**Kick-off: medical cart with robotic arm**

We run medicine rounds under contract in hospitals and build our own equipment. Night staff lose hours carrying single doses to the wards. I want a medical cart that drives itself, carries medicines in two locked drawers, and has a robotic arm that hands over pill cups while the cart stands still.

- **Volume and price:** 50 carts a year, a mid-priced product.
- **Size:** at most 650 × 580 mm in plan, top surface no higher than 850 mm, parked arm under 1,350 mm. Empty mass at most 45 kg, for two people to lift.
- **Drawers:** each carries 4 kg and takes a dose tray of 270 × 340 × 90 mm. A locked drawer withstands a 200 N pull.
- **Arm:** lifts 0.3 kg. It takes a 30 ml cup (45 mm rim) from the top and offers it level, 250 mm beyond the front edge and 900 to 1,000 mm up. In an emergency stop it neither falls nor drops the cup.
- **Travel:** 0.7 m/s on smooth floors. It climbs ramps of 1 in 12 and holds on them. It must stop short of open stairs.
- **Power:** 24 V, three hours at 100 W. Our docks give 29.4 V and 4 A through sprung pins, 135 and 160 mm above the floor.
- **Safety:** emergency stops within reach of someone behind the cart or beside the arm, each good for a 300 N blow. It stands a sideways push of 15% of its weight at the top edge, after IEC 60601-1. Finger gaps follow ISO 13854.
- **Cleaning:** wiped daily with disinfectant. A spilled litre must not reach the electrics.
- **Service:** one technician changes a wheel or the battery on site with hand tools.

The maker is a small machining and sheet-metal shop with two fitters. There is no money for closed moulds or press tools.

**Design reasoning**

**Reaching past the nose without tipping over**

Two demands pull against each other: the arm must reach 250 mm past the front, and the cart must be light yet hard to push over. I settle the plan first, at 580 × 520 with the deck at 750.

The upper arm is 260 long, the forearm 264, and the grip lies 41 beyond the wrist. With the upper arm leaning 60° and the rest level, the grip is 225 + 264 + 41 = 530 from the turntable's axis. From the middle of the deck that is only 240 past the front edge, which is too little. So the turntable stands 133 behind the front edge. It also stands on the side away from the drawers, which leaves the deck free for cups.

Two 152 mm driven wheels stand under the arm, 372 apart, and two castors carry the rear. A single rear castor would be simpler. I estimate the empty cart at 40 kg, with its centre of mass 136 behind the drive axle and 404 up. On three wheels the lever to the tipping line is about 106 mm, so 392 N × 0.106 / 0.75 = 55 N tips it, where the rule asks 59. With two castors, 328 apart, the lever is about 177 mm and the force 93 N for a centred mass. The arm's offset and castors swung inward bring that down to about 83 N on its own side. The battery lies over the castors, where it steadies the cart.

An open, loaded drawer moves about 7 kg by 400 mm, which shifts the loaded cart's centre of mass by 57 mm. Two would shift it 114 of the 177. Each lock's current therefore runs through the other drawer's switches, and under power only one drawer opens at a time.

**Driving and stopping**

The loaded cart weighs 480 N. A ramp of 1 in 12 asks 40 N, plus about 10 for rolling. Two gear motors of 3 N m give 2 × 3 / 0.076 = 79 N, and 100 rpm gives 0.80 m/s. Their brakes of 0.1 N m hold 2 × 0.1 × 30 / 0.076 = 79 N before friction. With friction they stop the empty cart at up to 2.6 m/s². It would pitch at 9.81 × 136 / 404 = 3.3. Two feet, 15 above the floor, catch the nose if it does. At a ramp's start the floor rises 9 under them.

Each wheel sits on its own axle in two 6002 bearings, so the gearbox carries torque and no weight. The floor sensors look 170 ahead of the wheels. From 0.8 m/s at 2.5 m/s² the cart needs 128 mm, and 40 ms of delay add 32. That leaves 10, which is thin, so the controller holds travel to 0.7 m/s. There the cart needs 98 + 28 = 126, and 44 are left.

Two laser scanners look out beneath the lower rim and slow the cart before it touches anyone. The rim's face is a safety edge all round.

**An arm that stays up and keeps its cup**

Picking from the deck and handing over differ by about 200 mm in height. A horizontal-jointed arm would take gravity off its motors, but it needs a vertical slide of that stroke, standing in the spills. I choose a turntable and three parallel joints, which also keep the cup level.

With about 1.5 kg beyond the shoulder, the worst static moments are 4.0 N m at the shoulder, 1.5 at the elbow and 0.15 at the wrist.

- **Turntable:** a servo directly under the axis would block the cables, so it stands beside it and drives through two 70-tooth gears. The spindle keeps a 20 mm bore. Its bearings are 54 apart, so the shoulder's peak of 14 N m puts 260 N on each. A hard stop of the cart asks about 1.2 N m. The brake holds 0.5 × 70 / 18 = 1.9.
- **Shoulder:** a stepper with a 50:1 gearbox gives 0.25 × 50 × 0.75 = 9.4 N m at speed. It hangs on one cheek of a milled yoke, and a bearing in the other cheek shares the load. The axis stands 60 above the deck, so that the motor's sockets, 35 under it, pass a finger's 25 above the deck; 19 lower they would pass at 6. Travel ends at ±60°, where the arm's bulb is still 44 from disc and deck. A sintered hood, glued to the motor with silicone, sheds spills.
- **Elbow:** the motor lies inside the upper arm and drives through 2:1 bevel gears, with 2 × 2 × 0.9 = 3.6 N m available and 3.5 allowed. The spine is a 32 × 28 aluminium tube, stressed to 11 MPa at its cable window by 14 N m.
- **Wrist and grip:** a servo rated at 0.7 N m turns the hand. One brass pinion drives two racks, so the fingers close together at 0.1 / 0.0036 / 2 × 0.73 = 10 N each. V-shaped padded jaws centre the cup, and open they clear it by 5.5 a side.

Turntable, shoulder and elbow have power-off brakes. Wrist and gripper are fed ahead of the stop relays, so they stand still and keep their grip at a stop.

**Fifty a year without moulds**

Most plates are laser-cut 5052, the frame is sawn 20 × 20 profile, and bearing housings are turned or milled from 6061. Odd shapes such as arm shells, palm and wheel boxes are sintered in PA12, which needs no draft. The side walls are 3 mm ABS, cut flat and bent hot at one large radius, and they stand in grooves of the routed rims with room to grow. Only the front posts need an extrusion die, and the liners and spill shelf open formers.

The deck is phenolic laminate, held from below so that no screw breaks the wiped surface. Seamless liners lift out of the folded drawer tubs. A drip pan under the turntable drains to the floor, and a 2 litre tray covers the circuit boards.

Motors, brakes, slides, locks, wheels, battery and sensors are bought. The arm's four leads run through the spindle and unplug at the far wall, with couplers that can't be swapped. The rear cover's leads leave in one loop with one plug.

**Building and servicing**

The wheel drives go on the base plate first, then the lower rim, castors, electronics and frame. The turntable unit hangs under the top rails. Walls and upper rim close the cabinet, the deck follows, and the arm is built upward. Drawers, battery and rear cover come last.

To change a wheel, the technician jacks the cart up by 152 − 50 = 102, each side a little in turn so that it stays level on its props, peels back the safety edge and reaches one screw through the rim. The wheel slides off its axle and drops through its slot. The battery comes out behind the rear cover.

**What holds and what doesn't**

- Size: met, 580 × 520 with knobs and buttons inside the rims, deck at 750. Turned outward the arm overhangs, so the controller always parks it turned in over the deck, with the upper arm leaning 55° and the forearm falling 30°. Its top is then at 810 + 149 + 29 = 988, and the motor's hood stands 6 past the side. The model shows the arm upright and turned out.
- Mass: met by estimate. I budgeted 36 kg and now estimate 40, against 45.
- Drawers: met. The liner's floor is 308 × 380, 114 deep, and the slides are rated at 45 kg.
- 200 N on a locked drawer: to be tested with the cart held. Free-standing, 70 N m / 0.602 m = 116 N on the upper knob already lifts the far wheels. So does a lean of about 108 N on an open, loaded drawer. Outriggers would cure both, but people would trip over them. The brief asks the 200 N of the lock, not of a free-standing cart, so instead both fronts carry a yellow label that warns against leaning on them and tugging at them. The cart can still tip, so this stays open: will the buyer accept the label, or must outriggers be added?
- Payload: met for the joints, by the torques above; the pads' grip on a smooth cup is to be tested. Handover: met, 317 past the front at 977 up. There is no camera over the deck, so cups must stand at a taught place.
- Stop without falling: met, since the brakes hold 0.2 × 50 = 10 N m at the shoulder and 0.015 × 360 = 5.4 at the elbow. Keeping the cup: to be tested with the pads, and only while the battery is live, because neither wrist nor gripper has a brake.
- Speed and ramps: met, the motors give 0.80 m/s, and 79 N against 50; standing, the brakes hold 79 against 40.
- Stairs: to be tested, with travel held to 0.7 m/s and 44 mm left.
- Running time: met with a new battery, 24 × 15 / 100 = 3.6 hours; once it has aged to 80% it gives 2.9, so the computer counts its charge through the power board's shunt, and asks for a new one at 3 / 3.6 = 83%. Dock contacts: met, at 135 and 160.
- Stop buttons: met in reach, one on the rear and one beside the arm. The plate behind the rear one sees at most 115 MPa at 300 N. The blow is to be tested.
- Sideways push: met at the deck's edge, 83 N against 59 with the arm parked, and about 6 less with it stretched out to that side. On the top of an upright arm, at 1,210, the same moment would allow only 51 N. So the arm parks folded. At its top of 988, 83 × 0.75 / 0.988 = 63 N stand against 59, which a push on the first cart must confirm.
- Finger gaps: met under the upper arm, with 44 against 25. Under the shoulder's motor the sockets pass 810 - 35 - 750 = 25 above the deck, which leaves nothing for tolerances; these have to be added up, and the yoke made taller by as much. The gap is missed at the elbow. There the ledge falls away at 35° to shed a finger, and the torque limit leaves 140 N at 25 mm. The elbow needs a soft cover that keeps fingers out and still lets the forearm swing 120° each way; its shape and its fixing have to be worked out and tried. The jaws can close on a finger too. Will the buyer accept jaws that close with 10 N each, and 25 at most? Their servo is limited to 0.24 N m, which gives 24, since its stall of 0.3 N m would give 0.3 / 0.0036 / 2 × 0.73 = 30.
- Spilled litre: missed. The tray holds two, but it doesn't reach over the battery, which needs a splash cover. The battery's lead leaves at the top, just where water must stay out, so cover and lead have to be worked out together. Then the litre is to be tested. The hood of the shoulder's motor is open below, or it would use up the 25 above the deck, and the heat under it needs a test. Disinfectant on bent ABS: to be tested for cracking.
- Service on site: to be tested, with a jack that fits the 50 under the cart. Price: not costed, and to be worked out before release.

**Open points**

Neither the elbow's cover nor the battery's is in the model that follows.

- Release waits for: elbow cover, the battery's splash cover, the yoke's height, the costing, the buyer's answers on the jaws and on tipping, and every test named above.

design.py (build123d, millimetres) builds the pieces and their assembly, and ends with product, the parts list, where each made piece names the folder of its shop programs. Its other words: bodies: what moves as one, the first standing still; joins: how the copies of a body hold; joints: a tree, each at 0 in the pose drawn; couples: gears, screws, belts and cables; rolls: how it runs on the floor; cables: drawn only; order: each copy with the way it comes from, and how far; show: about six seconds of the product at work; along: threaded on before the wire is fixed; carries: the load of its use; yearly: how many are made in a year; spec: the ratings, loads, sizes and flows of such a product; drives: what moves each axis; tools: tool points with their payload. Part 1 of 5:

FILE: design.py
"""Medical cart with robotic arm: two driven wheels, two locked drawers, a four-axis arm and a parallel gripper."""

import functools
import math

from build123d import *


# Cabinet. The front is -x, the drawers open toward -y.
LENGTH, WIDTH, DECK_Z, GROUND = 580, 520, 750, 50
RIM_H, RIM_W, RIM_R = 40, 30, 12
NOSE_R, TAIL_R = 14, 92  # corners of the rims in plan
PROUD, WALL = 16, 3  # the rims stand proud of the walls
GROOVE, GROOVE_PLAY, WALL_PLAY = 6, 0.2, 1  # the walls stand in grooves of the rims, with room to grow when warm
DECK_T, PAD_T, SUBDECK_T, BASE_T = 6, 3, 2, 4
REBATE_TOP, REBATE_PLAY = DECK_T + PAD_T + SUBDECK_T, 0.3
SIDE_Y, END_X = WIDTH / 2 - PROUD, LENGTH / 2 - PROUD
WALL_Z0, WALL_Z1 = GROUND + RIM_H - GROOVE, DECK_Z - RIM_H + GROOVE - WALL_PLAY
FLOOR_Z, SUBDECK_Z = GROUND + BASE_T, DECK_Z - REBATE_TOP
POST, POST_X, POST_Y, POST_SLOT = 16, -280, 246, 4  # size, outer corner and depth of the panel slots
RIM_SCREW_IN = 24
RIM_SCREWS = [(x, s * (WIDTH / 2 - RIM_SCREW_IN)) for x in (-225, -40, 170) for s in (-1, 1)] + [(s * (LENGTH / 2 - RIM_SCREW_IN), y) for s in (-1, 1) for y in (-50, 50)]
RIM_PILOT, RIM_PILOT_DEEP = 2.8, 13
EDGE_T, EDGE_RIB, EDGE_RIB_DOWN = 12.5, (4, 3), 24  # the lower rim's rounded face is a safety edge; its rib (high, deep) lies in a groove
DRIVER_HOLE, EDGE_LEAD_X = 8, -35  # behind the safety edge, a driver reaches each wheel's screw; a like hole takes the edge's lead
PAD = (80, 50)
DECK_SEAL = (76, 57, 4.5)  # outside, inside and thickness as cut; squeezed to the height of the pads
DECK_PADS = [(x, y) for x in (-205, -50, 70, 205) for y in (-150, 0, 150) if (x, y) != (-205, 150)] + [(-203, 207)]
DECK_SCREWS = [(-200, -190), (-20, -190), (-200, 50), (20, 50), (200, -190), (200, 190)]  # from below, reached through the drawers' opening and the rear cover's
DECK_NUT, DECK_NUT_FLANGE, DECK_POCKET = (10, 4), 16, (10.1, 4.2)

# Sensor bezel on the front panel
BEZEL, BEZEL_T, BEZEL_Z = (112, 101, 48), 2, 637  # width, height, corner
OVAL, EYE, EYE_Y, EYE_UP = (41, 48, 19), (7, 9), 9.5, 4
LAMP_UP, CAMERA_SCREW_Y = 34, 24

# Rear cover, with what it carries as (y, z)
HATCH_Y, COVER_Y, COVER_SCREW_Y = 140, 166, 154
COVER_SCREW_Z = (115, 305, 495, 685)
STRIP = (20, 4, 610)
STOP_AT, SONARS_AT = (0, 650), [(-110, 210), (110, 210)]
BUTTONS_AT = [(y, STOP_AT[1]) for y in (-100, -66, 66)]  # power, reset, and the wheels' brake release
TERMINAL, TERMINAL_AT = (60, 20, 14), (0, 430)  # all of the cover's leads end here, and leave in one loop
CONTACT, CONTACT_Z, CONTACT_PITCH = (60, 10, 5), (135, 160), 40
SWITCH_PLATE, SWITCH_PLATE_T = (272, 110, 5), 5  # this plate and a bar as long carry a blow on the stop button, and the dock's push, to the cover's edges
BAR_SCREWS = [(-126, 0), (126, 0)]
VENT, VENTS = (70, 4), [(y, z) for y in (-42, 42) for z in (220, 232, 244, 550, 562, 574)]
WELL_D, WELL_HOLE, WELL_FLANGE, WELL_DEEP, WELL_T, STOP_H, STOP_HOLE = 70, 70.4, (82, 1.5), 16, 3, 27, 22.3  # the stop buttons stand in wells, inside the rims' outline

# Far wall, with what it carries as (x, z)
SIDE_STOP_AT, KEY_LOCK_AT, FREEWHEEL_AT, ARM_KEY_AT = (-198, 640), (170, 462), (170, 256), (20, 650)
STOP_PLATE, STOP_PLATE_T, ACTUATOR_L = (100, 98, 4), 3, 45

# Frame of 20 x 20 profile, slot 6
PROFILE, PROFILE_BORE, END_TAP = 20, 4.2, 17
RAIL_SCREW_L, RAIL_WASHER = 35, (15, 1.2)  # the washer reaches past the slot's lips
FRAME_X, FRAME_Y = (-249, 132), 212
UPRIGHT_L = SUBDECK_Z - PROFILE - FLOOR_Z
TOP_RAIL_L, CROSS_RAIL_L, SIDE_RAIL_L = 2 * FRAME_Y + PROFILE, 2 * FRAME_Y - PROFILE, FRAME_X[1] - FRAME_X[0] - PROFILE
SIDE_RAIL_Z = (262, 690)
CORNERS = [(x, s * FRAME_Y) for x in FRAME_X for s in (-1, 1)]
CLIP, CLIP_ROOM, CLIP_UP, CLIP_Z = (36, 12, 11), (30, 6), 6, (300, 450)  # the cables climb the walls in clips, CLIP_UP off them
HARNESS_X, SERVO_LEAD_X, STOP_LEAD_X, FRONT_LEAD_Y = -110, -15, -190, (0, 20)
COUPLER, COUPLER_PITCH, COUPLER_UP, COUPLER_Z = (10, 50), 28, 20, 400  # the arm's four leads unplug here, with room for fingers all round
COUPLERS = {"Shoulder": (6, 30, 1.5), "Elbow": (8, 30, 1.5), "Encoder": (4, 30, 3), "Forearm": (3, 60, 3)}  # M8: poles, volts and amps; no two of them mate
FORM_DRAFT = 3  # of the formed trays
SHELF_T, SHELF_SIZE, SHELF_FLANGE, SHELF_R = 2.2, (SIDE_RAIL_L - 4, 2 * FRAME_Y + 30, 16), 4, (12, 4)  # wall; over the flange; its width; corners in plan and at the floor
SHELF_SCREWS = [(x, s * FRAME_Y) for x in (-130, 130) for s in (-1, 1)]
BULKHEAD_T, BULKHEAD_Z, BULKHEAD_PLAY = 1.2, (274, SUBDECK_Z - 1), 1  # it shuts the drawers off from the rear cover's opening
BULKHEAD_SCREW_Z, BULKHEAD_SCREW_L = (305, 600), 25
COVER_COUPLER, COVER_COUPLER_AT = (38, 40, 16), (55, 310)  # on the bulkhead, as (y, z)

# Drawers
DRAWER_X = sum(FRAME_X) / 2
FRONT_W, FRONT_H, FRONT_R, FRONT_T, FRONT_GAP = 394, 162.5, 18, 10, 1.5
DRAWER_Z = (293, 293 + FRONT_H + FRONT_GAP)  # lower edges
FRONT_Y = -SIDE_Y - 0.5
KNOB_D, KNOB_L, KNOB_DOWN = 22, 11, 18
WARNING, WARNING_T, WARNING_UP = (90, 30, 3), 0.3, 100  # against leaning and tugging, which can tip the cart
FRONT_SCREWS = [(s * x, z) for x, z in ((140, 32), (160, 112)) for s in (-1, 1)]  # the upper ones stand next to the tub's tabs
FRONT_POCKET, FRONT_SKIN = (250, 104, 10), 4
SLIDE_H, SLIDE_L, SLIDE_DEEP, SLIDE_T, SLIDE_MH, SLIDE_DH, SLIDE_BALL = 45, 400, 12.7, 1.2, 37.4, 29.8, 3.5
SLIDE_CABINET_HOLES, SLIDE_DRAWER_HOLES = (37, 197, 357), (35, 200, 365)
SLIDE_UP, SLIDE_Y = 50, -232
TUB_W, TUB_L, TUB_H, TUB_T, TUB_UP, TUB_R = SIDE_RAIL_L - 2 * SLIDE_DEEP, 410, 120, 1.2, 12, 1.5
TUB_Y, HEM = FRONT_Y + FRONT_T, 6
TAB_L, TAB_Z, TAB_RIVETS, RIVET_HOLE = 20, (64, 108), [(12, 74), (12, 98)], 3.3  # riveted tabs lead a pull on the front into the sides
LATCH_Y, LATCH_BLOCK_H, LATCH_SCREW, LATCH_STROKE, BOLT = -150, 14, 17, 9, 10
BOLT_UP, REED_Y = SLIDE_UP + PROFILE / 2 + LATCH_BLOCK_H + 13, 31
LATCH_WINDOW = (BOLT + 1, BOLT + 4)
CLINCH = {4: (5.4, 7.9), 5: (6.4, 8.7)}  # shank and body of the self-clinching nuts
CLINCH_HOLE, FRONT_INSERT, KNOB_THREAD = CLINCH[4][0], (5, 7), (4, 7.2)  # holes as (diameter, depth)
LINER_T, LINER_PLAY, LINER_FLANGE, LINER_R = 1, (0.6, 1.8), 5, (20, 10)  # a seamless liner lies in each tub, clear of nuts, screws and bolt, and lifts out to be washed
LINER = (TUB_W - 2 * (TUB_T + LINER_PLAY[0]), TUB_L - 2 * (TUB_T + LINER_PLAY[1]), TUB_H - 5)

# Running gear
WHEEL_D, WHEEL_W, WHEEL_CORE, WHEEL_X, WHEEL_Y = 152, 30, 106, -156, 186
AXLE_Z, AXLE_D = WHEEL_D / 2, 15
MOTOR_Y, MOTOR_D, MOTOR_PCD, MOTOR_BOSS, MOTOR_SHAFT = 127, 42, 32, 25, 8  # all of the wheel drive is inside
PLATE_T, PLATE_SCREWS = 6, [(x, y) for x in (-24, 24) for y in (-14, 14)]
BLOCK_W, BLOCK_H, BLOCK_L, BLOCK_LIP = 64, 2 * (AXLE_Z - FLOOR_Z), 37, 2
BLOCK_BOLTS = [(x, z) for x in (-24, 24) for z in (15, 26)]  # across, and from the motor plate
B6002, LIP_D, MOTOR_SEAT, BLOCK_THREADS = (15, 32, 9), 28, MOTOR_BOSS + 0.06, ((4, 8), (6, 14))
WHEEL_SPACER_L = BLOCK_L - BLOCK_LIP - 2 * B6002[2]
WHEEL_AT, HUB_FACE = WHEEL_Y - MOTOR_Y, 66  # from the gearbox's face
AXLE_START, AXLE_COLLAR, AXLE_END, SLIDING = 3, 19, HUB_FACE, 0.02  # the wheel's washer seats on the axle's end, and keeps hub, inner rings and sleeve against the collar
AXLE_SOCKET, AXLE_THREAD, MOTOR_KEY = (MOTOR_SHAFT, 21), (6, 12), (3, 14)
KEY, KEY_L, KEY_AT, KEYWAY_Y = 5, 20, 53, AXLE_D / 2 - 3
WHEEL_SLOT, WHEEL_SLOT_Y = (WHEEL_D + 4, 62), 198  # a wheel slides off its axle in the slot, and drops out
WHEEL_WASHER, WHEEL_SCREW_L = (18, 1.6), 12
BOX_R, BOX_T, BOX_Z, BOX_SCREWS, BOX_LUG = 80, 2, (39.5, 100.5), [(-58, 31.5), (58, 31.5)], (14, 16)  # a box over each wheel: inside, from the gearbox's face
FOOT_AT, FOOT_GAP, FOOT, FOOT_STUD = [(-245, -80), (-245, 80)], 15, (40, 14), (10, 40)  # two feet catch the nose if the cart pitches forward
CASTOR_X, CASTOR_Y, CASTOR_WELL, CASTOR_WELL_T = 195, 164, 125, 1.5  # the castors stand as far out as they can swivel inside the rim
CASTOR_D, CASTOR_H, CASTOR_TRAIL, CASTOR_HOLES = 75, 100, 24, [(x, y) for x in (-25.75, 25.75) for y in (-30.75, 30.75)]
CASTOR_WELL_D, CASTOR_WELL_H, CASTOR_SPACER = CASTOR_WELL + 2 * CASTOR_WELL_T, CASTOR_H - FLOOR_Z, (10, 6)
BRIDGE, BRIDGE_T, BRIDGE_LUG = (136, 272, 8), 4, 8  # one plate shuts both wells, and carries castors and battery
BRIDGE_POSTS = [(x, s * (CASTOR_Y + y)) for s in (-1, 1) for x, y in ((-36, 60), (-58, -40), (59, -38))]
BRIDGE_TOP = CASTOR_H + BRIDGE_T

# Battery, tray, boards and floor sensors
BATTERY, BATTERY_PLAY = (120, 180, 80), 0.6  # it lies over the castors, where it steadies the cart and comes out through the rear cover
BATTERY_X, BATTERY_Z = 190, BRIDGE_TOP
CRADLE = dict(span=BATTERY[1] + BATTERY_PLAY, high=BATTERY[2] + 2, foot=110, wide=80, t=1.5, r=1.5)
CRADLE_FEET, CRADLE_TAB, CRADLE_LIFT = [(x, y) for x in (-28, 28) for y in (-101, 101)], (100, 20), 25
RELAY, RELAY_AT, RELAY_SCREWS = (100, 75, 22.5), (40, 172), [(-56, 0), (56, 0)]
TRAY, TRAY_X = dict(span=220, high=96, foot=132, wide=230, t=1.5, r=1.5), 5
TRAY_FEET = [(x, y) for x in (-95, 95) for y in (-123, 123)]
TRAY_WINDOW = (150, 50, 10)
TRAY_TOP, STANDOFF_D, STANDOFF_L = FLOOR_Z + TRAY["high"] + TRAY["t"], 4.2, 8
BOARD, BOARD_T, BOARD_CORNER = (150, 95), 1.6, 3
BOARD_HOLES = [(x, y) for x in (-70, 0, 70) for y in (-42.5, 42.5)]
BOARD_Z = TRAY_TOP - TRAY["t"] + STANDOFF_L
POWER_AT, DRIVE_AT, COMPUTER_AT = (35, -52), (35, 52), (-78, 0)  # on the tray
COMPUTER_HOLES = [(x, y) for x in (-24.5, 24.5) for y in (-39, 19)]
POWER_PLUGS = dict(battery=(66, -26), charger=(66, 22), motors=(-12, 38), rails=(-44, 39), computer=(-50, -39), stop=(17, 39), power=(34, 39), release=(45, 39), brakes=(59.5, 39))
DRIVE_PLUGS = dict(motors=(-12, -38), rails=(-44, -39), left=(-67, -18), right=(-67, 18), shoulder=(-20, 39), elbow=(17, 39), forearm=(36, -40), turntable=(68, 29),
                   encoder=(68, 14.5), cliff=(68, 0), sonar=(68, -14.5), lamp=(68, -27), lower=(18, -40), upper=(54, -40), brakes=(-24.6, -39), key=(-36, 39), hold=(-50, 39))
PICO_AT = (43, 20)  # its USB socket looks over the board's edge
SCANNER_X, SCANNER_HOLE, SCANNER_SCREWS = (-222, 60), 42, [(x, y) for x in (-20, 20) for y in (-28, 28)]  # two scanners look all round under the rim, each into the shadows of the other; no leg fits in what is left
# The floor sensors look out at a slant, 170 ahead of each wheel and of each castor; the controller holds travel to 0.7 m/s, from which the motors stop the cart at 2.5 m/s2 in 98, and 40 ms of delay add 28.
CLIFF_SLANT, CLIFF_UP, CLIFF_SCREWS, CLIFF_WINDOW, CLIFF_WINDOW_AT = 25, 11, [(7, -15), (7, 15)], (34, 12, 5), (29, 0)
CLIFF_FRONT, CLIFF_SPLAY, CLIFF_REAR = (-214, 106), 35, (110, 292)

# Arm. In its own frames x is the reach, y runs along the joint axes toward the shoulder motor, z is up.
J1_X, J1_Y, J1_POSE = -157, 142, 134
J2_Z, UPPER_L, FORE_L, FORE_RISE = 810, 260, 264, 25  # the shoulder motor's sockets pass a finger's 25 over the deck
DISC_D, DISC_T, DISC_EDGE, DISC_Z = 134, 4, 0.8, DECK_Z + 1.5
INDEX_MARK = (43, 24, 14, 2, 0.5)  # x, y, length, width, depth

# Turntable
ARM_PLATE_T, ARM_PLATE_W = 5, 116
ARM_PLATE_Z = SUBDECK_Z - PROFILE - ARM_PLATE_T
ARM_PLATE_SCREWS = [(x - J1_X, y) for x in FRAME_X for y in (-44, 44)]
ARM_PLATE_WINDOWS = [(175, 0), (245, 0)]
B6808 = (40, 52, 7)
SPIGOT_D, HOUSING_D, FLANGE_D, FLANGE_T, FLANGE_PCD = 60, 68, 100, 6, 86
SPIGOT_PLAY, J1_PILOT = 0.03, (12, 3)  # housing, servo and brake stand in three H7 seats of the arm plate, bored in one set-up: the centres hold to 0.05
SEAL = (42, 55, 6)
J1_SERVO, J1_SERVO_NOSE, J1_HORN_PCD, J1_HORN_PILOT = (58.5, 33.5, 44), 13.75, 20, 8
J1_SERVO_SCREWS = [(x, y) for x in (-2, 38) for y in (-13.5, 13.5)]
J1_TEETH, J1_GEAR_T, J1_GEAR_HUB = 70, 8, 3.5  # module 1
J1_BRAKE, J1_BRAKE_PCD, J1_BRAKE_SHAFT, J1_BRAKE_FLAT, J1_BRAKE_LOBE = (46, 37), 32, 6, 2.5, 27  # a power-off brake holds the servo's gear through a pinion
J1_BRAKE_TEETH, J1_BRAKE_HUB = 18, (14, 8)
J1_GEAR_Z = ARM_PLATE_Z - J1_SERVO[2] - 2.5 - J1_GEAR_T
HOUSING_Z0, HOUSING_Z1 = J1_GEAR_Z + J1_GEAR_T + 1.5, DECK_Z - DECK_T
J1_LOW_Z, J1_HIGH_Z = J1_GEAR_Z + J1_GEAR_T + J1_GEAR_HUB, 725  # undersides of the two bearings
J1_CLIP_Z = J1_HIGH_Z + B6808[2]
SPINDLE_BORE, SPINDLE_FLANGE, SPINDLE_PILOT, SPINDLE_NOSE, SPINDLE_PCD, J1_GEAR_PCD = 20, (58, 5.5), 26, 23, 49, 31.5
SPINDLE_THREAD = (4, 10)
STOP_R, STOP_ARC, STOP_GROOVE, STOP_PIN = 30, 25, (4, 4), (3, 7.5)
PIN_L, PIN_SLIP, GEAR_PIN, YOKE_PIN, FAR_PIN_DEEP = 12, 3.1, (J1_GEAR_PCD / 2, 7), (18, 5), 6  # spring pins clock gear, disc, yoke and far cheek: (radius, depth in the spindle)
PAN_X, PAN_Y, PAN_Z, PAN_T, PAN_FALL = (-55, 121), (-58, 46), (596, 612), 2, 3  # a pan under bore and gears keeps spills and grit out of the drawers
PAN_POSTS, PAN_POST, SPOUT, DRAIN_X, HOSE_D = [(-59.5, -22), (125.5, 22)], 13, (7, 4.5, 14), -55, 9

# Shoulder
AXIS_H = J2_Z - DISC_Z - DISC_T
SHOULDER_SWING = 60  # each way: the bulb stays 44 clear of disc and deck, where a finger needs 25 (ISO 13854)
CHEEK_W, CHEEK_Y, CHEEK_R = 54, (36, 58), 8
YOKE_BASE, YOKE_Y, YOKE_TAIL = 9, -23, 46
MOTOR_LEAD = (11, 31.4)  # the hole for the motor's cable, which passes its plug, and how far under the axis it lies
GEARBOX_D, GEARBOX_Y, GEARBOX_PCD, GEARBOX_PILOT, GEARBOX_RATIO = 42, 42, 34, 25, 50
GEARBOX_ROOM, GEARBOX_SEAT, YOKE_PILOT_DEEP, FAR_THREAD = GEARBOX_D + 0.6, GEARBOX_PILOT + 0.02, 2, (3, 7)
BRAKE_D, BRAKE_Y, STEPPER_Y = 52, 77, 101
COUPLING_Y, STEPPER_FLAT, SOCKET_DOWN = 91, 2.6, 35
NEMA23, NEMA23_HOLES, STEPPER_L = 56.4, 47.14, 41  # NEMA 23 flange
HOOD_Y, HOOD_ROOM, HOOD_T = (60, 144), 30, 2  # inside, over brake and stepper; it begins a finger's 25 from the upper arm
B6800 = (10, 19, 5)
FAR_T, FAR_R, FAR_FOOT, FAR_SCREW_X, ENCODER_SCREW_X = 8, 16, 40, 9, 12.5
HUB, HUB_BOSS, HUB_END, HUB_BORE, HUB_SET_Y = 30, 22, 35, 10, 26
TUBE_D, TUBE_BORE, TUBE_Z, PLUG_Z, TUBE_SCREW_Z, TUBE_WINDOW = 32, 28, 17, 46, 38, (68, 16)
SPINE_SCREW_Z, SPINE_THREAD, SHELL_THREAD = (27, 41), (3, 7), (3, 8)  # both screws draw the spine to one side of its spigot, so that it can't rock
PLUG_D, HUB_KEYWAY, MAGNET_SEAT = TUBE_BORE - 0.2, (3, 6.4), (6.1, 2.5)

# Upper arm: (radius, height over the shoulder axis) up to the dome
SKIN = [(17.5, 19.5), (27, 29), (33.5, 38), (35, 50), (31.6, 77), (25.4, 117), (23, 165), (24.6, 210), (27.7, 242)]
DOME_R, SHELL_T = 29, 2
SHELL_FLAT, SHELL_LEDGE, LEDGE_FALL = -12, 21.5, 35  # the forearm swings over a flat behind the dome; the ledge under it falls away, and sheds a finger
SHELL_SCREWS, SHELL_RIBS = [(s * x, z) for x, z in ((27, 55), (19.6, 190)) for s in (-1, 1)], (100, 145, 190)

# Elbow, heights from its axis
HEAD_D, HEAD_Z, HEAD_FLOOR, HEAD_MOUTH, HEAD_TOP = 40, -38, -42, -56, 11
EAR_Y, EAR_PCD, TOWER_D, TOWER_Z = (11, 17.5), 18, 24.6, -20
TUBE_L = UPPER_L + HEAD_FLOOR - TUBE_Z
ELBOW_MOTOR_D, ELBOW_PCD, ELBOW_PILOT, ELBOW_MOTOR_Z, ELBOW_SHAFT, ELBOW_KEY = 26, 20, 14, -52, 6, (2, 10)
HEAD_SCREW_Z, MOUNT_T = -47, 4  # two screws through head, spine and motor mount clock the elbow's axis to the shoulder's
BEVEL_TEETH, BEVEL_FACE, BEVEL_BACK, BEVEL_PCD, BEVEL_THREAD = (18, 36), 6, -21, 30, (3, 6)  # module 1
BEVEL_HUB, BEVEL_SEAT, BEARING_LIP = 36, -9, 21  # the wheel's long hub takes its threads, 1.5 from either side, and their drills stop 3 under the teeth
B6801, B6901 = (12, 21, 5), (12, 24, 6)
PINION_SHOULDER, PINION_SPAN, PINION_END = -21.5, 14, -46  # the pinion runs in two bearings of its own; its shoulder sets the mesh
PINION_CLIP_Z = PINION_SHOULDER - PINION_SPAN - B6801[2]
ELBOW_SPACER_L, PIN_BORE, PIN_COLLAR, PIN_FLANGE, PIN_END = 8, 8, 14.5, (23, 5), -33
ELBOW_CLIP_Y = BEVEL_SEAT - ELBOW_SPACER_L - 2 * B6901[2]

# Forearm
FORE_NEAR, FORE_FAR, FORE_WALL, FORE_LEDGE = -13, -33.5, 2.5, -30.5
FORE_ROOT, FORE_TIP, FORE_TAPER, FORE_STEP, FORE_END = 20, 13, 190, 217.5, 246  # half depths, and places along it
FORE_POSTS, FORE_POST_D, FORE_ROOM = (62, 125, 186), 7, (23, 222)
LID_T, HUMP = 1.5, 8
PATCH_X, PATCH, PATCH_WINDOW, PATCH_SCREW_Z = 163, (24, 25, 1.2), (18, 12, -2), 8.5
BUS_HUB, LID_SLOT, LID_SLOT_X = ((144, 170), (-9, 6), 6), (12, 4.5, 2), 208
FAIRING_Y, FAIRING_SCREWS = 15, [(209, -5.5), (209, 5.5)]

# Wrist and gripper
HAND_Y, HAND_W, HAND_H, HAND_CHEEK = -7, 56, 24, 5
SERVO_L, SERVO_W, SERVO_H = 56, 38, 20
WRIST_SCREWS, HORN_PCD = [(x, z) for x in (-36, -23) for z in (-6, 6)], 14
PALM_X, FINGER_BLOCK = (10.6, 17.5), 31
CUP_D = 45  # the rim of a 30 ml pill cup
VEE_X = PALM_X[1] + 1 + CUP_D / 2
FINGER_TIP, TIP_W, TIP_H = 50, 6, 16  # tapered tips stand 19 out of the closed block, so that the cup seats on all four pads, 1 clear of the palm
VEE, FINGER_PAD, PAD_SIZE = 15, 1, (8.6, 14, 1)  # degrees of the jaws' flanks
STROKE, SLIP = 28, 0.2  # each finger, which leaves 5.5 beside the cup; play of printed slides
PINION_Y, PINION_MODULE, PINION_TEETH = -39, 0.6, 12  # the drive sits on the hand's far side
PINION_R = PINION_MODULE * PINION_TEETH / 2
RACK_X, RACK_T, RACK_BACK, RACK_GAPS = 13.7, 2, 10.5, range(-16, 2)
RACK_ENDS = {1: (-72, 26), -1: (-43, 26)}  # of the near and the far finger's rack, across the shut hand
JAW_Z, JAW_FOOT, JAW_SCREW_Y, JAW_SCREW = 7, 4, (6, 22), (2.2, 8, 4.2)
GRIP_SERVO, GRIP_SERVO_NOSE, GRIP_SERVO_X, PALM_BACK, PALM_WALL = (8, 22, 14.5), 5.5, 12, 5.5, 1.5
PALM_SCREWS = [(-36, -9), (-53, -9)]  # (y, z)

PRESS = 0.04  # of a steel pin in a reamed hole
PITCH = {2: 0.4, 2.5: 0.45, 3: 0.5, 4: 0.7, 5: 0.8, 6: 1.0, 10: 1.5}  # ISO metric coarse
CLEARANCE = {2: 2.4, 2.5: 2.9, 3: 3.4, 4: 4.5, 5: 5.5, 6: 6.6, 10: 10.5}
SUB = Mode.SUBTRACT
UP, DOWN = (Align.CENTER, Align.CENTER, Align.MIN), (Align.CENTER, Align.CENTER, Align.MAX)
X, Y, Z = (1, 0, 0), (0, 1, 0), (0, 0, 1)
NX, NY, NZ = (-1, 0, 0), (0, -1, 0), (0, 0, -1)


# ---- Features that many pieces share

def ring(pcd, count=4, start=45):
    return [(pcd / 2 * math.cos(a), pcd / 2 * math.sin(a)) for a in (math.radians(start + k * 360 / count) for k in range(count))]


def on_z(points, z):
    return [(a, b, z) for a, b in points]


def on_y(points, y):
    return [(a, y, b) for a, b in points]


def on_x(points, x):
    return [(x, a, b) for a, b in points]


def shifted(points, at):
    return [(a + at[0], b + at[1]) for a, b in points]


def frame(origin, x, z):
    return Plane(origin, x, z).location


def facing(points, out):
    """Places at the points, with their z along out."""
    return [Plane(origin=p, z_dir=out).location for p in points]


def block(x, y, z, mode=Mode.ADD):
    with Locations((min(x), min(y), min(z))):
        Box(abs(x[1] - x[0]), abs(y[1] - y[0]), abs(z[1] - z[0]), align=Align.MIN, mode=mode)


def boss(points, out, d, high):
    with Locations(*facing(points, out)):
        Cylinder(d / 2, high, align=UP)


def bore(points, out, d, deep):
    with Locations(*facing(points, out)):
        Cylinder(d / 2, deep, align=DOWN, mode=SUB)


def tapped(points, out, d, deep):
    """Blind threads; the core hole goes 3 pitches further."""
    bore(points, out, d, deep)
    bore(points, out, d - PITCH[d], deep + 3 * PITCH[d])


def countersunk(points, out, d, deep):
    bore(points, out, CLEARANCE[d], deep)
    with Locations(*facing(points, out)):
        Cone(0.12 * d, 1.12 * d, d, align=DOWN, mode=SUB)


def polygon(points, plane=Plane.XY):
    return plane * Face(Wire.make_polygon(points))


def turned(profile, mode=Mode.ADD):
    """Revolves (diameter, z) about z."""
    revolve(polygon([(d / 2, z) for d, z in profile], Plane.XZ), Axis.Z, mode=mode)


def rounded(size, at=(0, 0), plane=Plane.XY):
    """A rectangle (width, height, corner radius) as a face."""
    face = Face.make_rect(size[0], size[1], Plane((*at, 0)))
    return plane * face.fillet_2d(size[2], face.vertices())


def sleeve(d, bore_d, length, edge=0.3):
    with BuildPart() as p:
        turned([(bore_d, 0), (d - 2 * edge, 0), (d, edge), (d, length - edge), (d - 2 * edge, length), (bore_d, length)])
    return p.part


def involute(module, teeth, backlash, root):
    """Half a tooth about +x, as points from its foot to its tip."""
    pitch_r = module * teeth / 2
    base = pitch_r * math.cos(math.radians(20))
    roll = lambda r: math.tan(a := math.acos(min(base / r, 1))) - a
    half = (math.pi * module / 2 - backlash) / (2 * pitch_r) + roll(pitch_r)
    low = max(base, pitch_r - root * module)
    radii = [pitch_r - root * module] * (low == base) + [low + (pitch_r + module - low) * k / 4 for k in range(5)]
    return [(r * math.cos(half - roll(r)), r * math.sin(half - roll(r))) for r in radii]


def gear_face(module, teeth, backlash):
    flank, edges = [Vector(p) for p in involute(module, teeth, backlash, 1.25)], []
    for k in range(teeth):
        turn = lambda p, side, n=k: Vector(p.X, side * p.Y).rotate(Axis.Z, n * 360 / teeth)
        for side in (-1, 1):
            edges.append(Edge.make_three_point_arc(*(turn(flank[i], side) for i in (-5, -3, -1))))
            if len(flank) > 5:
                edges.append(Edge.make_line(turn(flank[0], side), turn(flank[1], side)))
        edges += [Edge.make_line(turn(flank[-1], -1), turn(flank[-1], 1)), Edge.make_line(turn(flank[0], 1), turn(flank[0], -1, k + 1))]
    return Face(Wire(edges))


# ---- Standard parts

HEADS = {"ISO4762": {2: (3.8, 2, 1.5), 2.5: (4.5, 2.5, 2), 3: (5.5, 3, 2.5), 4: (7, 4, 3), 5: (8.5, 5, 4), 6: (10, 6, 5)},  # diameter, height, key
         "ISO7380": {2.5: (4.7, 1.3, 1.5), 3: (5.7, 1.65, 2), 4: (7.6, 2.2, 2.5), 5: (9.5, 2.75, 3), 6: (10.5, 3.3, 4)},
         "ISO7045": {2: (4, 1.6, 1.3)}, "TAPPING": {2.2: (4.2, 1.8, 1.3), 3.5: (6.6, 2.6, 2)},
         "ISO10642": {4: (8.96, 0, 2.5)}, "ISO4026": {4: (4, 0, 2)}}


@functools.cache
def make_screw(name):
    kind, size = name.split()
    d, length = (float(n) for n in size.lstrip("M").split("x"))
    across, high, key = HEADS[kind][d]
    head = {"ISO4762": [(d, 0), (across, 0), (across, 0.9 * high), (0.9 * across, high)], "ISO10642": [(d, (d - across) / 2), (across, 0)], "ISO4026": [(d, 0)]}.get(
        kind, [(d, 0), (across, 0), (across, 0.2 * high), (0.8 * across, 0.7 * high), (0.45 * across, high)])
    point = [(0.2 * d, -length), (d, 0.8 * d - length)] if kind == "TAPPING" else [(0.77 * d, -length), (d, 0.12 * d - length)]
    with BuildPart() as p:
        turned([(0, -length), *point, *head, (0, high)])
        with BuildSketch(Plane.XY.offset(high)):
            RegularPolygon(key / 2, 6, major_radius=False)
        extrude(amount=-0.45 * d, mode=SUB)
    return p.part


@functools.cache
def make_washer_screw(d, length, washer):
    """A button head screw with a captive washer, whose underside is z = 0."""
    with BuildPart() as p:
        Cylinder(washer[0] / 2, washer[1], align=UP)
        with Locations((0, 0, washer[1])):
            add(make_screw(f"ISO7380 M{d}x{length}"))
    return p.part


def make_rail_screw():
    return make_washer_screw(5, RAIL_SCREW_L, RAIL_WASHER)


def make_inner_ring(size):
    return sleeve(size[0] + 0.32 * (size[1] - size[0]), size[0], size[2], 0.1)


def make_outer_ring(size):
    return sleeve(size[1], size[0] + 0.32 * (size[1] - size[0]) + 0.4, size[2])


def make_insert(d, length):
    with BuildPart() as p:
        turned([(d, 0), (d + 1, 0), (d + 1, -length), (d, -length)])
    return p.part


def make_clinch_nut(d):
    shank, body = CLINCH[d]
    with BuildPart() as p:
        turned([(d, -0.9), (shank, -0.9), (shank, 0), (body, 0), (body, 2), (d, 2)])
    return p.part


def make_round(d, length, bore_d=0):
    with BuildPart() as p:
        Cylinder(d / 2, length, align=UP)
        if bore_d:
            Hole(bore_d / 2)
    return p.part


def make_slot_nut(d):
    """For slot 6; z = 0 is the profile's face, and the slot runs along x."""
    half = [(2.9, -0.6), (2.9, -1.8), (5, -1.8), (5, -3.6), (3.2, -5.4)]
    with BuildPart() as p:
        extrude(polygon(half + [(-a, b) for a, b in half[::-1]], Plane.YZ), amount=5, both=True)
        Hole(d / 2)
    return p.part


def make_panel_nut(d):
    with BuildPart() as p:
        with BuildSketch():
            RegularPolygon(d / 2 + 2.5, 6, major_radius=False)
            Circle(d / 2, mode=SUB)
        extrude(amount=4)
    return p.part


def make_lock_nut(d):
    flats, high, top = {5: (8, 4.7, 6.2), 6: (10, 5.2, 7)}[d]
    with BuildPart() as p:
        with BuildSketch():
            RegularPolygon(flats / 2, 6, major_radius=False)
        extrude(amount=high)
        turned([(0, high), (0.94 * flats, high), (0.94 * flats, top - 0.6), (0.8 * flats, top), (0, top)])
        Hole(d / 2)
    return p.part


def make_thin_nut():
    with BuildPart() as p:
        with BuildSketch():
            RegularPolygon(8, 6, major_radius=False)
            Circle(FOOT_STUD[0] / 2, mode=SUB)
        extrude(amount=5)
    return p.part


def make_rivet():
    """A blind rivet as set through two sheets of the tub."""
    back = -2 * TUB_T
    with BuildPart() as p:
        turned([(0, 0.4), (2, 0.4), (2, 1.3), (4.3, 1.1), (6.7, 0.45), (6.7, 0), (3.2, 0), (3.2, back), (4.4, back), (4.6, back - 1.3), (3.4, back - 3.2), (2.9, back - 4.4), (0, back - 4.4)])
    return p.part


def make_spring_pin():
    return make_round(STOP_PIN[0] + 0.08, PIN_L, 1.6)


def make_coupler():
    """Plug and socket, mated, along y; a clip holds the socket off the wall."""
    d, long = COUPLER
    with BuildPart() as p:
        boss([(0, 0, COUPLER_UP)], Y, d, long)
        block((-6, 6), (3, 17), (0, COUPLER_UP))
        block((-10, 10), (0, 20), (0, 2))
    return p.part


def make_terminal(size):
    """A connector on its adhesive foot."""
    with BuildPart() as p:
        extrude(rounded((*size[:2], 2)), amount=size[2])
    return p.part


def make_cable_clip():
    with BuildPart() as p:
        Box(*CLIP, align=UP)
        with Locations((0, 0, CLIP_UP)):
            Box(CLIP_ROOM[0], CLIP[1], CLIP_ROOM[1], mode=SUB)
    return p.part


def make_circlip(outside, inside, thick, gap):
    with BuildPart() as p:
        Cylinder(outside / 2, thick, align=UP)
        Hole(inside / 2)
        block((0, outside), (-gap / 2, gap / 2), (0, thick), SUB)
    return p.part


# ---- Cabinet

def plan(inset, corner=None):
    """The cabinet's outline, drawn in by inset."""
    with BuildSketch(mode=Mode.PRIVATE) as s:
        Rectangle(LENGTH - 2 * inset, WIDTH - 2 * inset)
        fillet(s.vertices().group_by(Axis.X)[-1], TAIL_R - inset)
        fillet(s.vertices().group_by(Axis.X)[0], corner or (20 - inset if inset else NOSE_R))
    return s.sketch.face()


def band(outer, inner, z):
    """The face between two insets."""
    return Pos(0, 0, z) * Face(plan(outer).outer_wire(), [plan(inner).outer_wire()])


def rounded_rim():
    with BuildPart(mode=Mode.PRIVATE) as p:
        extrude(plan(0), amount=RIM_H)
        fillet(p.edges().filter_by(Plane.XY), RIM_R)
    return p.part


def rim_seats(rebate):
    """The wall groove is at z = 0, the rebate for the plates on top."""
    return [extrude(plan(RIM_W, 8), amount=RIM_H, mode=Mode.PRIVATE),
            extrude(Pos(0, 0, RIM_H) * plan(PROUD - REBATE_PLAY), amount=-rebate, mode=Mode.PRIVATE),
            extrude(band(PROUD - GROOVE_PLAY, PROUD + WALL + GROOVE_PLAY, 0), amount=GROOVE, dir=Z, mode=Mode.PRIVATE)]


def make_upper_rim():
    with BuildPart() as p:
        add(rounded_rim())
        for seat in rim_seats(REBATE_TOP):
            add(seat, mode=SUB)
        bore(on_z(RIM_SCREWS, RIM_H - REBATE_TOP), Z, RIM_PILOT, RIM_PILOT_DEEP)
    return p.part


EDGE_RIB_Z = EDGE_RIB_DOWN - EDGE_RIB[0] / 2
RIM_HOLES = [([(x, s * (WIDTH / 2 - EDGE_T), GROUND + RIM_H - AXLE_Z) for x in xs], (0, s, 0)) for s, xs in ((1, [WHEEL_X]), (-1, [WHEEL_X, EDGE_LEAD_X]))]


def make_lower_rim():
    """It is fitted upside down, and the safety edge rounds it off."""
    with BuildPart() as p:
        extrude(plan(EDGE_T), amount=RIM_H)
        for seat in rim_seats(BASE_T):
            add(seat, mode=SUB)
        extrude(band(EDGE_T - 1, EDGE_T + EDGE_RIB[1], EDGE_RIB_Z), amount=EDGE_RIB[0], dir=Z, mode=SUB)
        bore(on_z(RIM_SCREWS, RIM_H - BASE_T), Z, RIM_PILOT, RIM_PILOT_DEEP)
        for points, out in RIM_HOLES:
            bore(points, out, DRIVER_HOLE, RIM_W - EDGE_T)
    return p.part


def make_safety_edge():
    """An endless band of sponge rubber round a chain of contacts, which a touch opens; it is stretched over the rim, and peels out of its groove. Its inside is left out"""
    with BuildPart() as p:
        add(rounded_rim())
        extrude(plan(EDGE_T), amount=RIM_H, mode=SUB)
        extrude(band(EDGE_T - 1, EDGE_T + EDGE_RIB[1] - 0.5, EDGE_RIB_Z), amount=EDGE_RIB[0], dir=Z)
    return p.part


def make_deck():
    """It lies loose on its pads, drawn down by six screws. A bead of silicone closes the gap round it; here the gap is left open"""
    with BuildPart() as p:
        extrude(plan(PROUD), amount=DECK_T)
        with Locations((J1_X, J1_Y)):
            Hole(SPIGOT_D / 2 + 1)
        bore(on_z(DECK_SCREWS, 0), NZ, *DECK_POCKET)
    return p.part


DECK_NUT_OUTSIDE = [(DECK_NUT[0] - 0.8, DECK_NUT[1]), (DECK_NUT[0], DECK_NUT[1] - 0.4), (DECK_NUT[0], 0), (DECK_NUT_FLANGE, 0), (DECK_NUT_FLANGE, -PAD_T)]


def make_deck_nut():
    """Bonded into the deck's underside; its flange stands on the sub-deck, as high as the pads."""
    with BuildPart() as p:
        turned([(4, DECK_NUT[1]), *DECK_NUT_OUTSIDE, (4, -PAD_T)])
    return p.part


def make_sub_deck():
    with BuildPart() as p:
        extrude(plan(PROUD), amount=SUBDECK_T)
        bore([(J1_X, J1_Y, SUBDECK_T)], Z, SPIGOT_D + 2, SUBDECK_T)
        bore(on_z(CORNERS, SUBDECK_T), Z, CLEARANCE[5], SUBDECK_T)
        bore(on_z(RIM_SCREWS, SUBDECK_T), Z, 4, SUBDECK_T)
        bore(on_z(DECK_SCREWS, SUBDECK_T), Z, CLEARANCE[4], SUBDECK_T)
    return p.part


def make_pad():
    with BuildPart() as p:
        extrude(rounded((*PAD, 5)), amount=PAD_T)
    return p.part


def make_deck_seal():
    """Stretched over the turntable's housing, it keeps spills from running down beside it."""
    return make_round(DECK_SEAL[0], DECK_SEAL[2], DECK_SEAL[1])


CASTORS = [(CASTOR_X, s * CASTOR_Y) for s in (-1, 1)]
BLOCK_FEET = [(WHEEL_X + x, s * (MOTOR_Y + PLATE_T + z)) for s in (-1, 1) for x, z in BLOCK_BOLTS]
BOX_FEET = [(WHEEL_X + x, s * (MOTOR_Y + z)) for s in (-1, 1) for x, z in BOX_SCREWS]
SCANNERS = [(x, 0) for x in SCANNER_X]
BASE_THREADS = {3: [point for at in SCANNERS for point in shifted(SCANNER_SCREWS, at)],
                4: shifted(TRAY_FEET, (TRAY_X, 0)) + shifted(RELAY_SCREWS, RELAY_AT)}
BRIDGE_BOLTS = shifted(BRIDGE_POSTS, (CASTOR_X, 0))
BASE_CLIFFS = [Pos(CLIFF_FRONT[0], s * CLIFF_FRONT[1], BASE_T) * Rot(0, 0, 180 - s * CLIFF_SPLAY) for s in (-1, 1)]
COVER_CLIFFS = [frame((s * CLIFF_REAR[0], CLIFF_REAR[1], 0), NY, NZ) for s in (-1, 1)]


def cliff_windows(places, t):
    """A slot for each floor sensor's beam, and holes for its holder."""
    for place in places:
        extrude(rounded(CLIFF_WINDOW, CLIFF_WINDOW_AT, Plane(place)), amount=-t, mode=SUB)
        with Locations(place):
            bore(on_z(CLIFF_SCREWS, 0), Z, 4, t)


def make_base_plate():
    with BuildPart() as p:
        extrude(plan(PROUD), amount=BASE_T)
        for s in (-1, 1):
            extrude(rounded((*WHEEL_SLOT, 8), (WHEEL_X, s * WHEEL_SLOT_Y)), amount=BASE_T, mode=SUB)
        cliff_windows(BASE_CLIFFS, BASE_T)
        for points, d in [(CASTORS, CASTOR_WELL), (SCANNERS, SCANNER_HOLE), (FOOT_AT, CLEARANCE[10]), (CORNERS + BRIDGE_BOLTS, CLEARANCE[5]), (RIM_SCREWS + BOX_FEET, 4), (BLOCK_FEET, CLEARANCE[6]),
                          ([(DRAIN_X, FRAME_Y)], HOSE_D + 0.3), *((points, d) for d, points in BASE_THREADS.items())]:
            bore(on_z(points, BASE_T), Z, d, BASE_T)
    return p.part


def make_foot():
    (d, high), (stud, long) = FOOT, FOOT_STUD
    with BuildPart() as p:
        turned([(0, -high), (d - 2, -high), (d, 1 - high), (d, 3 - high), (d - 4, 5 - high), (28, 5 - high), (20, -7), (stud, -7), (stud, long - 1), (stud - 2, long), (0, long)])
        with BuildSketch():
            RegularPolygon(8.5, 6, major_radius=False)
        extrude(amount=-7)
    return p.part


CLIFF_AIM = frame((0, 0, CLIFF_UP), Y, (math.cos(math.radians(CLIFF_SLANT)), 0, -math.sin(math.radians(CLIFF_SLANT))))


def make_cliff_holder():
    """Stands on the inside of a wall, and aims its sensor through it along +x."""
    with BuildPart() as p:
        block((-12, 14), (-19, 19), (0, 23))
        with Locations(CLIFF_AIM):
            Box(22, 80, 40, align=UP, mode=SUB)
            Cylinder(16.3 / 2, WALL, align=DOWN, mode=SUB)
            with Locations((0, 0, -WALL)):
                Box(40, 80, 40, align=DOWN, mode=SUB)
        bore(on_z(CLIFF_SCREWS, 0), NZ, RIM_PILOT, RIM_PILOT_DEEP)
    return p.part


def post_section():
    """From its outer corner; one slot takes the front panel, the other the side wall."""
    front, side = -END_X - POST_X + WALL / 2, SIDE_Y - POST_Y - WALL / 2
    with BuildSketch(mode=Mode.PRIVATE) as s:
        Rectangle(POST, POST, align=(Align.MIN, Align.MAX))
        fillet(s.vertices().group_by(Axis.X)[0].sort_by(Axis.Y)[-1], 5)
        with Locations((front, POST_SLOT / 2 - POST)):
            Rectangle(WALL + 2 * GROOVE_PLAY, POST_SLOT, mode=SUB)
        with Locations((POST - POST_SLOT / 2, side)):
            Rectangle(POST_SLOT, WALL + 2 * GROOVE_PLAY, mode=SUB)
        with Locations((6.5, -6.5)):
            Circle(3.5, mode=SUB)
    return s.sketch.face()


POST_L = DECK_Z - GROUND - 2 * RIM_H
PANEL_Y, WALL_X = POST_Y - POST + POST_SLOT - WALL_PLAY / 2, POST_X + POST - POST_SLOT + WALL_PLAY / 2  # the edges that stand in the posts
OPENING = (FRONT_W + 2 * FRONT_GAP, 2 * FRONT_H + 3 * FRONT_GAP)


def make_post():
    with BuildPart() as p:
        extrude(post_section(), amount=POST_L, dir=Z)
    return p.part


def make_front_panel():
    """Lies flat about the bezel's centre, its outside on top."""
    with BuildPart() as p:
        block((-PANEL_Y, PANEL_Y), (WALL_Z0 - BEZEL_Z, WALL_Z1 - BEZEL_Z), (0, WALL))
        extrude(rounded(tuple(n + 0.5 for n in OVAL)), amount=WALL, mode=SUB)
        bore([(0, LAMP_UP, WALL)], Z, 6.2, WALL)
    return p.part


def make_bezel():
    with BuildPart() as p:
        extrude(rounded(BEZEL), amount=BEZEL_T)
        extrude(rounded(tuple(n + 0.5 for n in OVAL)), amount=BEZEL_T, mode=SUB)
        bore([(0, LAMP_UP, BEZEL_T)], Z, 5.1, BEZEL_T)
    return p.part


CAMERA_SCREWS = [(s * CAMERA_SCREW_Y, EYE_UP) for s in (-1, 1)]


def make_camera_face():
    """The oval passes through panel and bezel; the flange behind carries the camera."""
    face = WALL + BEZEL_T
    with BuildPart() as p:
        extrude(rounded(OVAL), amount=face)
        fillet(p.edges().group_by(Axis.Z)[-1], 0.6)
        extrude(rounded((60, 56, 10)), amount=-2)
        boss(on_z(CAMERA_SCREWS, -2), NZ, 6.5, 4)
        extrude(rounded((34, 20, 4), (0, EYE_UP), Plane.XY.offset(-2)), amount=face + 0.5, mode=SUB)
        for s in (-1, 1):
            extrude(rounded((*EYE, 1), (s * EYE_Y, EYE_UP)), amount=face, mode=SUB)
        bore(on_z(CAMERA_SCREWS, -6), NZ, 1.7, 5.5)
    return p.part


def make_camera():
    with BuildPart() as p:
        extrude(rounded((56, 22, 3), (0, EYE_UP), Plane.XY.offset(-6)), amount=-1.6)
        block((-8, 8), (EYE_UP - 5, EYE_UP + 5), (-11.5, -7.6))
        for s in (-1, 1):
            block((s * EYE_Y - 5.5, s * EYE_Y + 5.5), (EYE_UP - 6, EYE_UP + 6), (-6, 3))
        bore(on_z(CAMERA_SCREWS, -6), Z, CLEARANCE[2], 1.6)
    return p.part


def make_lamp():
    with BuildPart() as p:
        turned([(0, 0), (5.8, 0), (5.8, 1), (5, 1), (5, 6.1), (0, 6.1)])
        with Locations((0, 0, 6.1)):
            Sphere(2.5)
        block((-1.5, 1.5), (-0.25, 0.25), (-4, 0))
    return p.part


def side_wall(side):
    """One long side and its rear corner, up to the service opening."""
    with BuildPart() as p:
        extrude(band(PROUD, PROUD + WALL, WALL_Z0), amount=WALL_Z1 - WALL_Z0, dir=Z)
        block((WALL_X, LENGTH), (side * HATCH_Y, side * WIDTH), (0, DECK_Z), Mode.INTERSECT)
        bore([(END_X, side * COVER_SCREW_Y, z) for z in COVER_SCREW_Z], X, CLEARANCE[4], WALL)
    return p.part


def round_topped(width, high, r):
    with BuildSketch(mode=Mode.PRIVATE) as s:
        Rectangle(width, high, align=(Align.CENTER, Align.MIN))
        fillet(s.vertices().group_by(Axis.Y)[-1], r)
        fillet(s.vertices().group_by(Axis.Y)[0], 2)
    return s.sketch.face()


def make_drawer_wall():
    with BuildPart() as p:
        add(side_wall(-1))
        extrude(Plane.XZ.offset(SIDE_Y) * Pos(DRAWER_X, DRAWER_Z[0] - FRONT_GAP) * round_topped(*OPENING, FRONT_R + FRONT_GAP), amount=WALL, dir=Y, mode=SUB)
    return p.part


FAR_WALL_HOLES = (([SIDE_STOP_AT], WELL_HOLE), ([KEY_LOCK_AT, FREEWHEEL_AT, ARM_KEY_AT], STOP_HOLE))


def make_far_wall():
    with BuildPart() as p:
        add(side_wall(1))
        for points, d in FAR_WALL_HOLES:
            bore(on_y(points, SIDE_Y), Y, d, WALL)
    return p.part

COVER_SCREWS = [(s * COVER_SCREW_Y, z) for s in (-1, 1) for z in COVER_SCREW_Z]
CONTACT_SCREWS = [(s * CONTACT_PITCH / 2, z) for z in CONTACT_Z for s in (-1, 1)]
SWITCH_SCREWS = [(y, STOP_AT[1] + up) for y, _ in BAR_SCREWS for up in (-40, 40)]
STIFFENER_SCREWS = SWITCH_SCREWS + shifted(BAR_SCREWS, (0, COVER_SCREW_Z[0]))
BUTTON_HOLES = (([STOP_AT], WELL_HOLE), (BUTTONS_AT, 16.3))
STRIP_HOLES = [(0, z - DECK_Z / 2 - GROUND / 2) for z in COVER_SCREW_Z]


def make_rear_cover():
    """Lies flat, its outside on top; y is the height over the floor."""
    with BuildPart() as p:
        extrude(rounded((2 * COVER_Y, POST_L - 1, 3), (0, (DECK_Z + GROUND) / 2)), amount=WALL)
        for points, d in ((COVER_SCREWS + STIFFENER_SCREWS, CLEARANCE[4]), (CONTACT_SCREWS, CLEARANCE[3]), *BUTTON_HOLES, (SONARS_AT, 16.3)):
            bore(on_z(points, WALL), Z, d, WALL)
        with BuildSketch():
            with Locations(*VENTS):
                SlotOverall(*VENT)
        extrude(amount=WALL, mode=SUB)
        cliff_windows(COVER_CLIFFS, WALL)
    return p.part


def make_nut_strip():
    with BuildPart() as p:
        Box(STRIP[0], STRIP[2], STRIP[1], align=UP)
        bore(on_z(STRIP_HOLES, STRIP[1]), Z, 4, STRIP[1])
    return p.part


def make_switch_plate():
    with BuildPart() as p:
        extrude(rounded(SWITCH_PLATE, STOP_AT), amount=SWITCH_PLATE_T)
        for points, d in (*BUTTON_HOLES, (SWITCH_SCREWS, 4)):
            bore(on_z(points, SWITCH_PLATE_T), Z, d, SWITCH_PLATE_T)
    return p.part


def make_dock_bar():
    with BuildPart() as p:
        Box(SWITCH_PLATE[0], *STRIP[:2], align=UP)
        bore(on_z(BAR_SCREWS, STRIP[1]), Z, 4, STRIP[1])
    return p.part


def make_charging_contact():
    with BuildPart() as p:
        with BuildSketch():
            SlotOverall(*CONTACT[:2])
        extrude(amount=CONTACT[2])
        with GridLocations(CONTACT_PITCH, 0, 2, 1):
            Hole(1.5)
    return p.part


STOP_BARREL, STOP_L = [(21, -14), (22, -14), (22, 0)], 47


def make_stop_button():
    with BuildPart() as p:
        turned([(0, -STOP_L), (21, -STOP_L), *STOP_BARREL, (29.5, 0), (29.5, 7), (18, 7), (18, 12), (40, 12), (40, STOP_H - 6), (34, STOP_H - 1.5), (0, STOP_H)])
    return p.part


def make_stop_well():
    """The yellow ground of a stop button; z = 0 is the wall's outside."""
    (flange, high), inside, floor = WELL_FLANGE, WELL_D - 2 * WELL_T, -WELL_DEEP - WELL_T
    with BuildPart() as p:
        turned([(STOP_HOLE, floor), (WELL_D - 2, floor), (WELL_D, floor + 1), (WELL_D, 0), (flange, 0), (flange, high), (inside + 3, high), (inside, 0), (inside, -WELL_DEEP), (STOP_HOLE, -WELL_DEEP)])
    return p.part


STOP_PLATE_SCREWS = [(SIDE_STOP_AT[0] - x, z - SIDE_STOP_AT[1]) for x, z in ((FRAME_X[0], 620), (-225, SIDE_RAIL_Z[1]), (-170, SIDE_RAIL_Z[1]))]


def make_stop_plate():
    """Lies across the corner of upright and side rail, and takes a blow on the far wall's stop button."""
    with BuildPart() as p:
        extrude(rounded(STOP_PLATE, (11, 11)), amount=STOP_PLATE_T)
        for points, d in (([(0, 0)], STOP_HOLE), (STOP_PLATE_SCREWS, CLEARANCE[4])):
            bore(on_z(points, STOP_PLATE_T), Z, d, STOP_PLATE_T)
    return p.part


def cable_actuator():
    turned([(0, -ACTUATOR_L), (21, -ACTUATOR_L), *STOP_BARREL, (29.5, 0), (29.5, 2), (26, 3), (0, 3)])


def make_key_lock():
    with BuildPart() as p:
        cable_actuator()
        block((-1, 1), (-4, 4), (-12, 3), SUB)
    return p.part


def make_freewheel_knob():
    with BuildPart() as p:
        cable_actuator()
        extrude(rounded((8, 25, 3), plane=Plane.XY.offset(3)), amount=10)
    return p.part


def make_arm_key_switch():
    """Its key is out."""
    with BuildPart() as p:
        turned([(0, -ACTUATOR_L), (21, -ACTUATOR_L), *STOP_BARREL, (30, 0), (30, 7.5), (27, 9), (19, 9), (19, 10), (0, 10)])
        block((-1, 1), (-4, 4), (-8, 10), SUB)
    return p.part


def make_panel_unit(deep):
    """A push button or a sensor in an M16 barrel."""
    with BuildPart() as p:
        turned([(0, -deep), (14, -deep), (14, -14), (16, -14), (16, 0), (19, 0), (19, 1.2), (17, 2), (13, 2), (13, 1.5), (0, 1.5)])
    return p.part


# ---- Frame

def profile_section():
    half = [(3.1, 10), (3.1, 8.2), (5.5, 8.2), (5.5, 6.5), (2.9, 3.9)]
    with BuildSketch(mode=Mode.PRIVATE) as s:
        RectangleRounded(PROFILE, PROFILE, 1.5)
        with PolarLocations(0, 4):
            Polygon(*half[::-1], *[(-a, b) for a, b in half], align=None, mode=SUB)
        Circle(PROFILE_BORE / 2, mode=SUB)
    return s.sketch.face()


def profile(length, tapped_ends=True, across=()):
    """Along z; across: (z, direction) of the holes for the screws of other rails."""
    with BuildPart() as p:
        extrude(profile_section(), amount=length, dir=Z)
        if tapped_ends:
            bore([(0, 0, length)], Z, 5, END_TAP)
            bore([(0, 0, 0)], NZ, 5, END_TAP)
        for z, out in across:
            bore([Vector(0, 0, z) + Vector(out) * PROFILE / 2], out, CLEARANCE[5], PROFILE)
    return p.part


SLIDE_Z = [z + SLIDE_UP for z in DRAWER_Z]
UPRIGHT_HOLES = [(z - FLOOR_Z, Y) for z in SLIDE_Z] + [(z - FLOOR_Z, X) for z in SIDE_RAIL_Z + BULKHEAD_SCREW_Z]
TOP_RAIL_HOLES = [(PROFILE / 2, Y), (TOP_RAIL_L - PROFILE / 2, Y)]


def make_upright():
    return profile(UPRIGHT_L, across=UPRIGHT_HOLES)
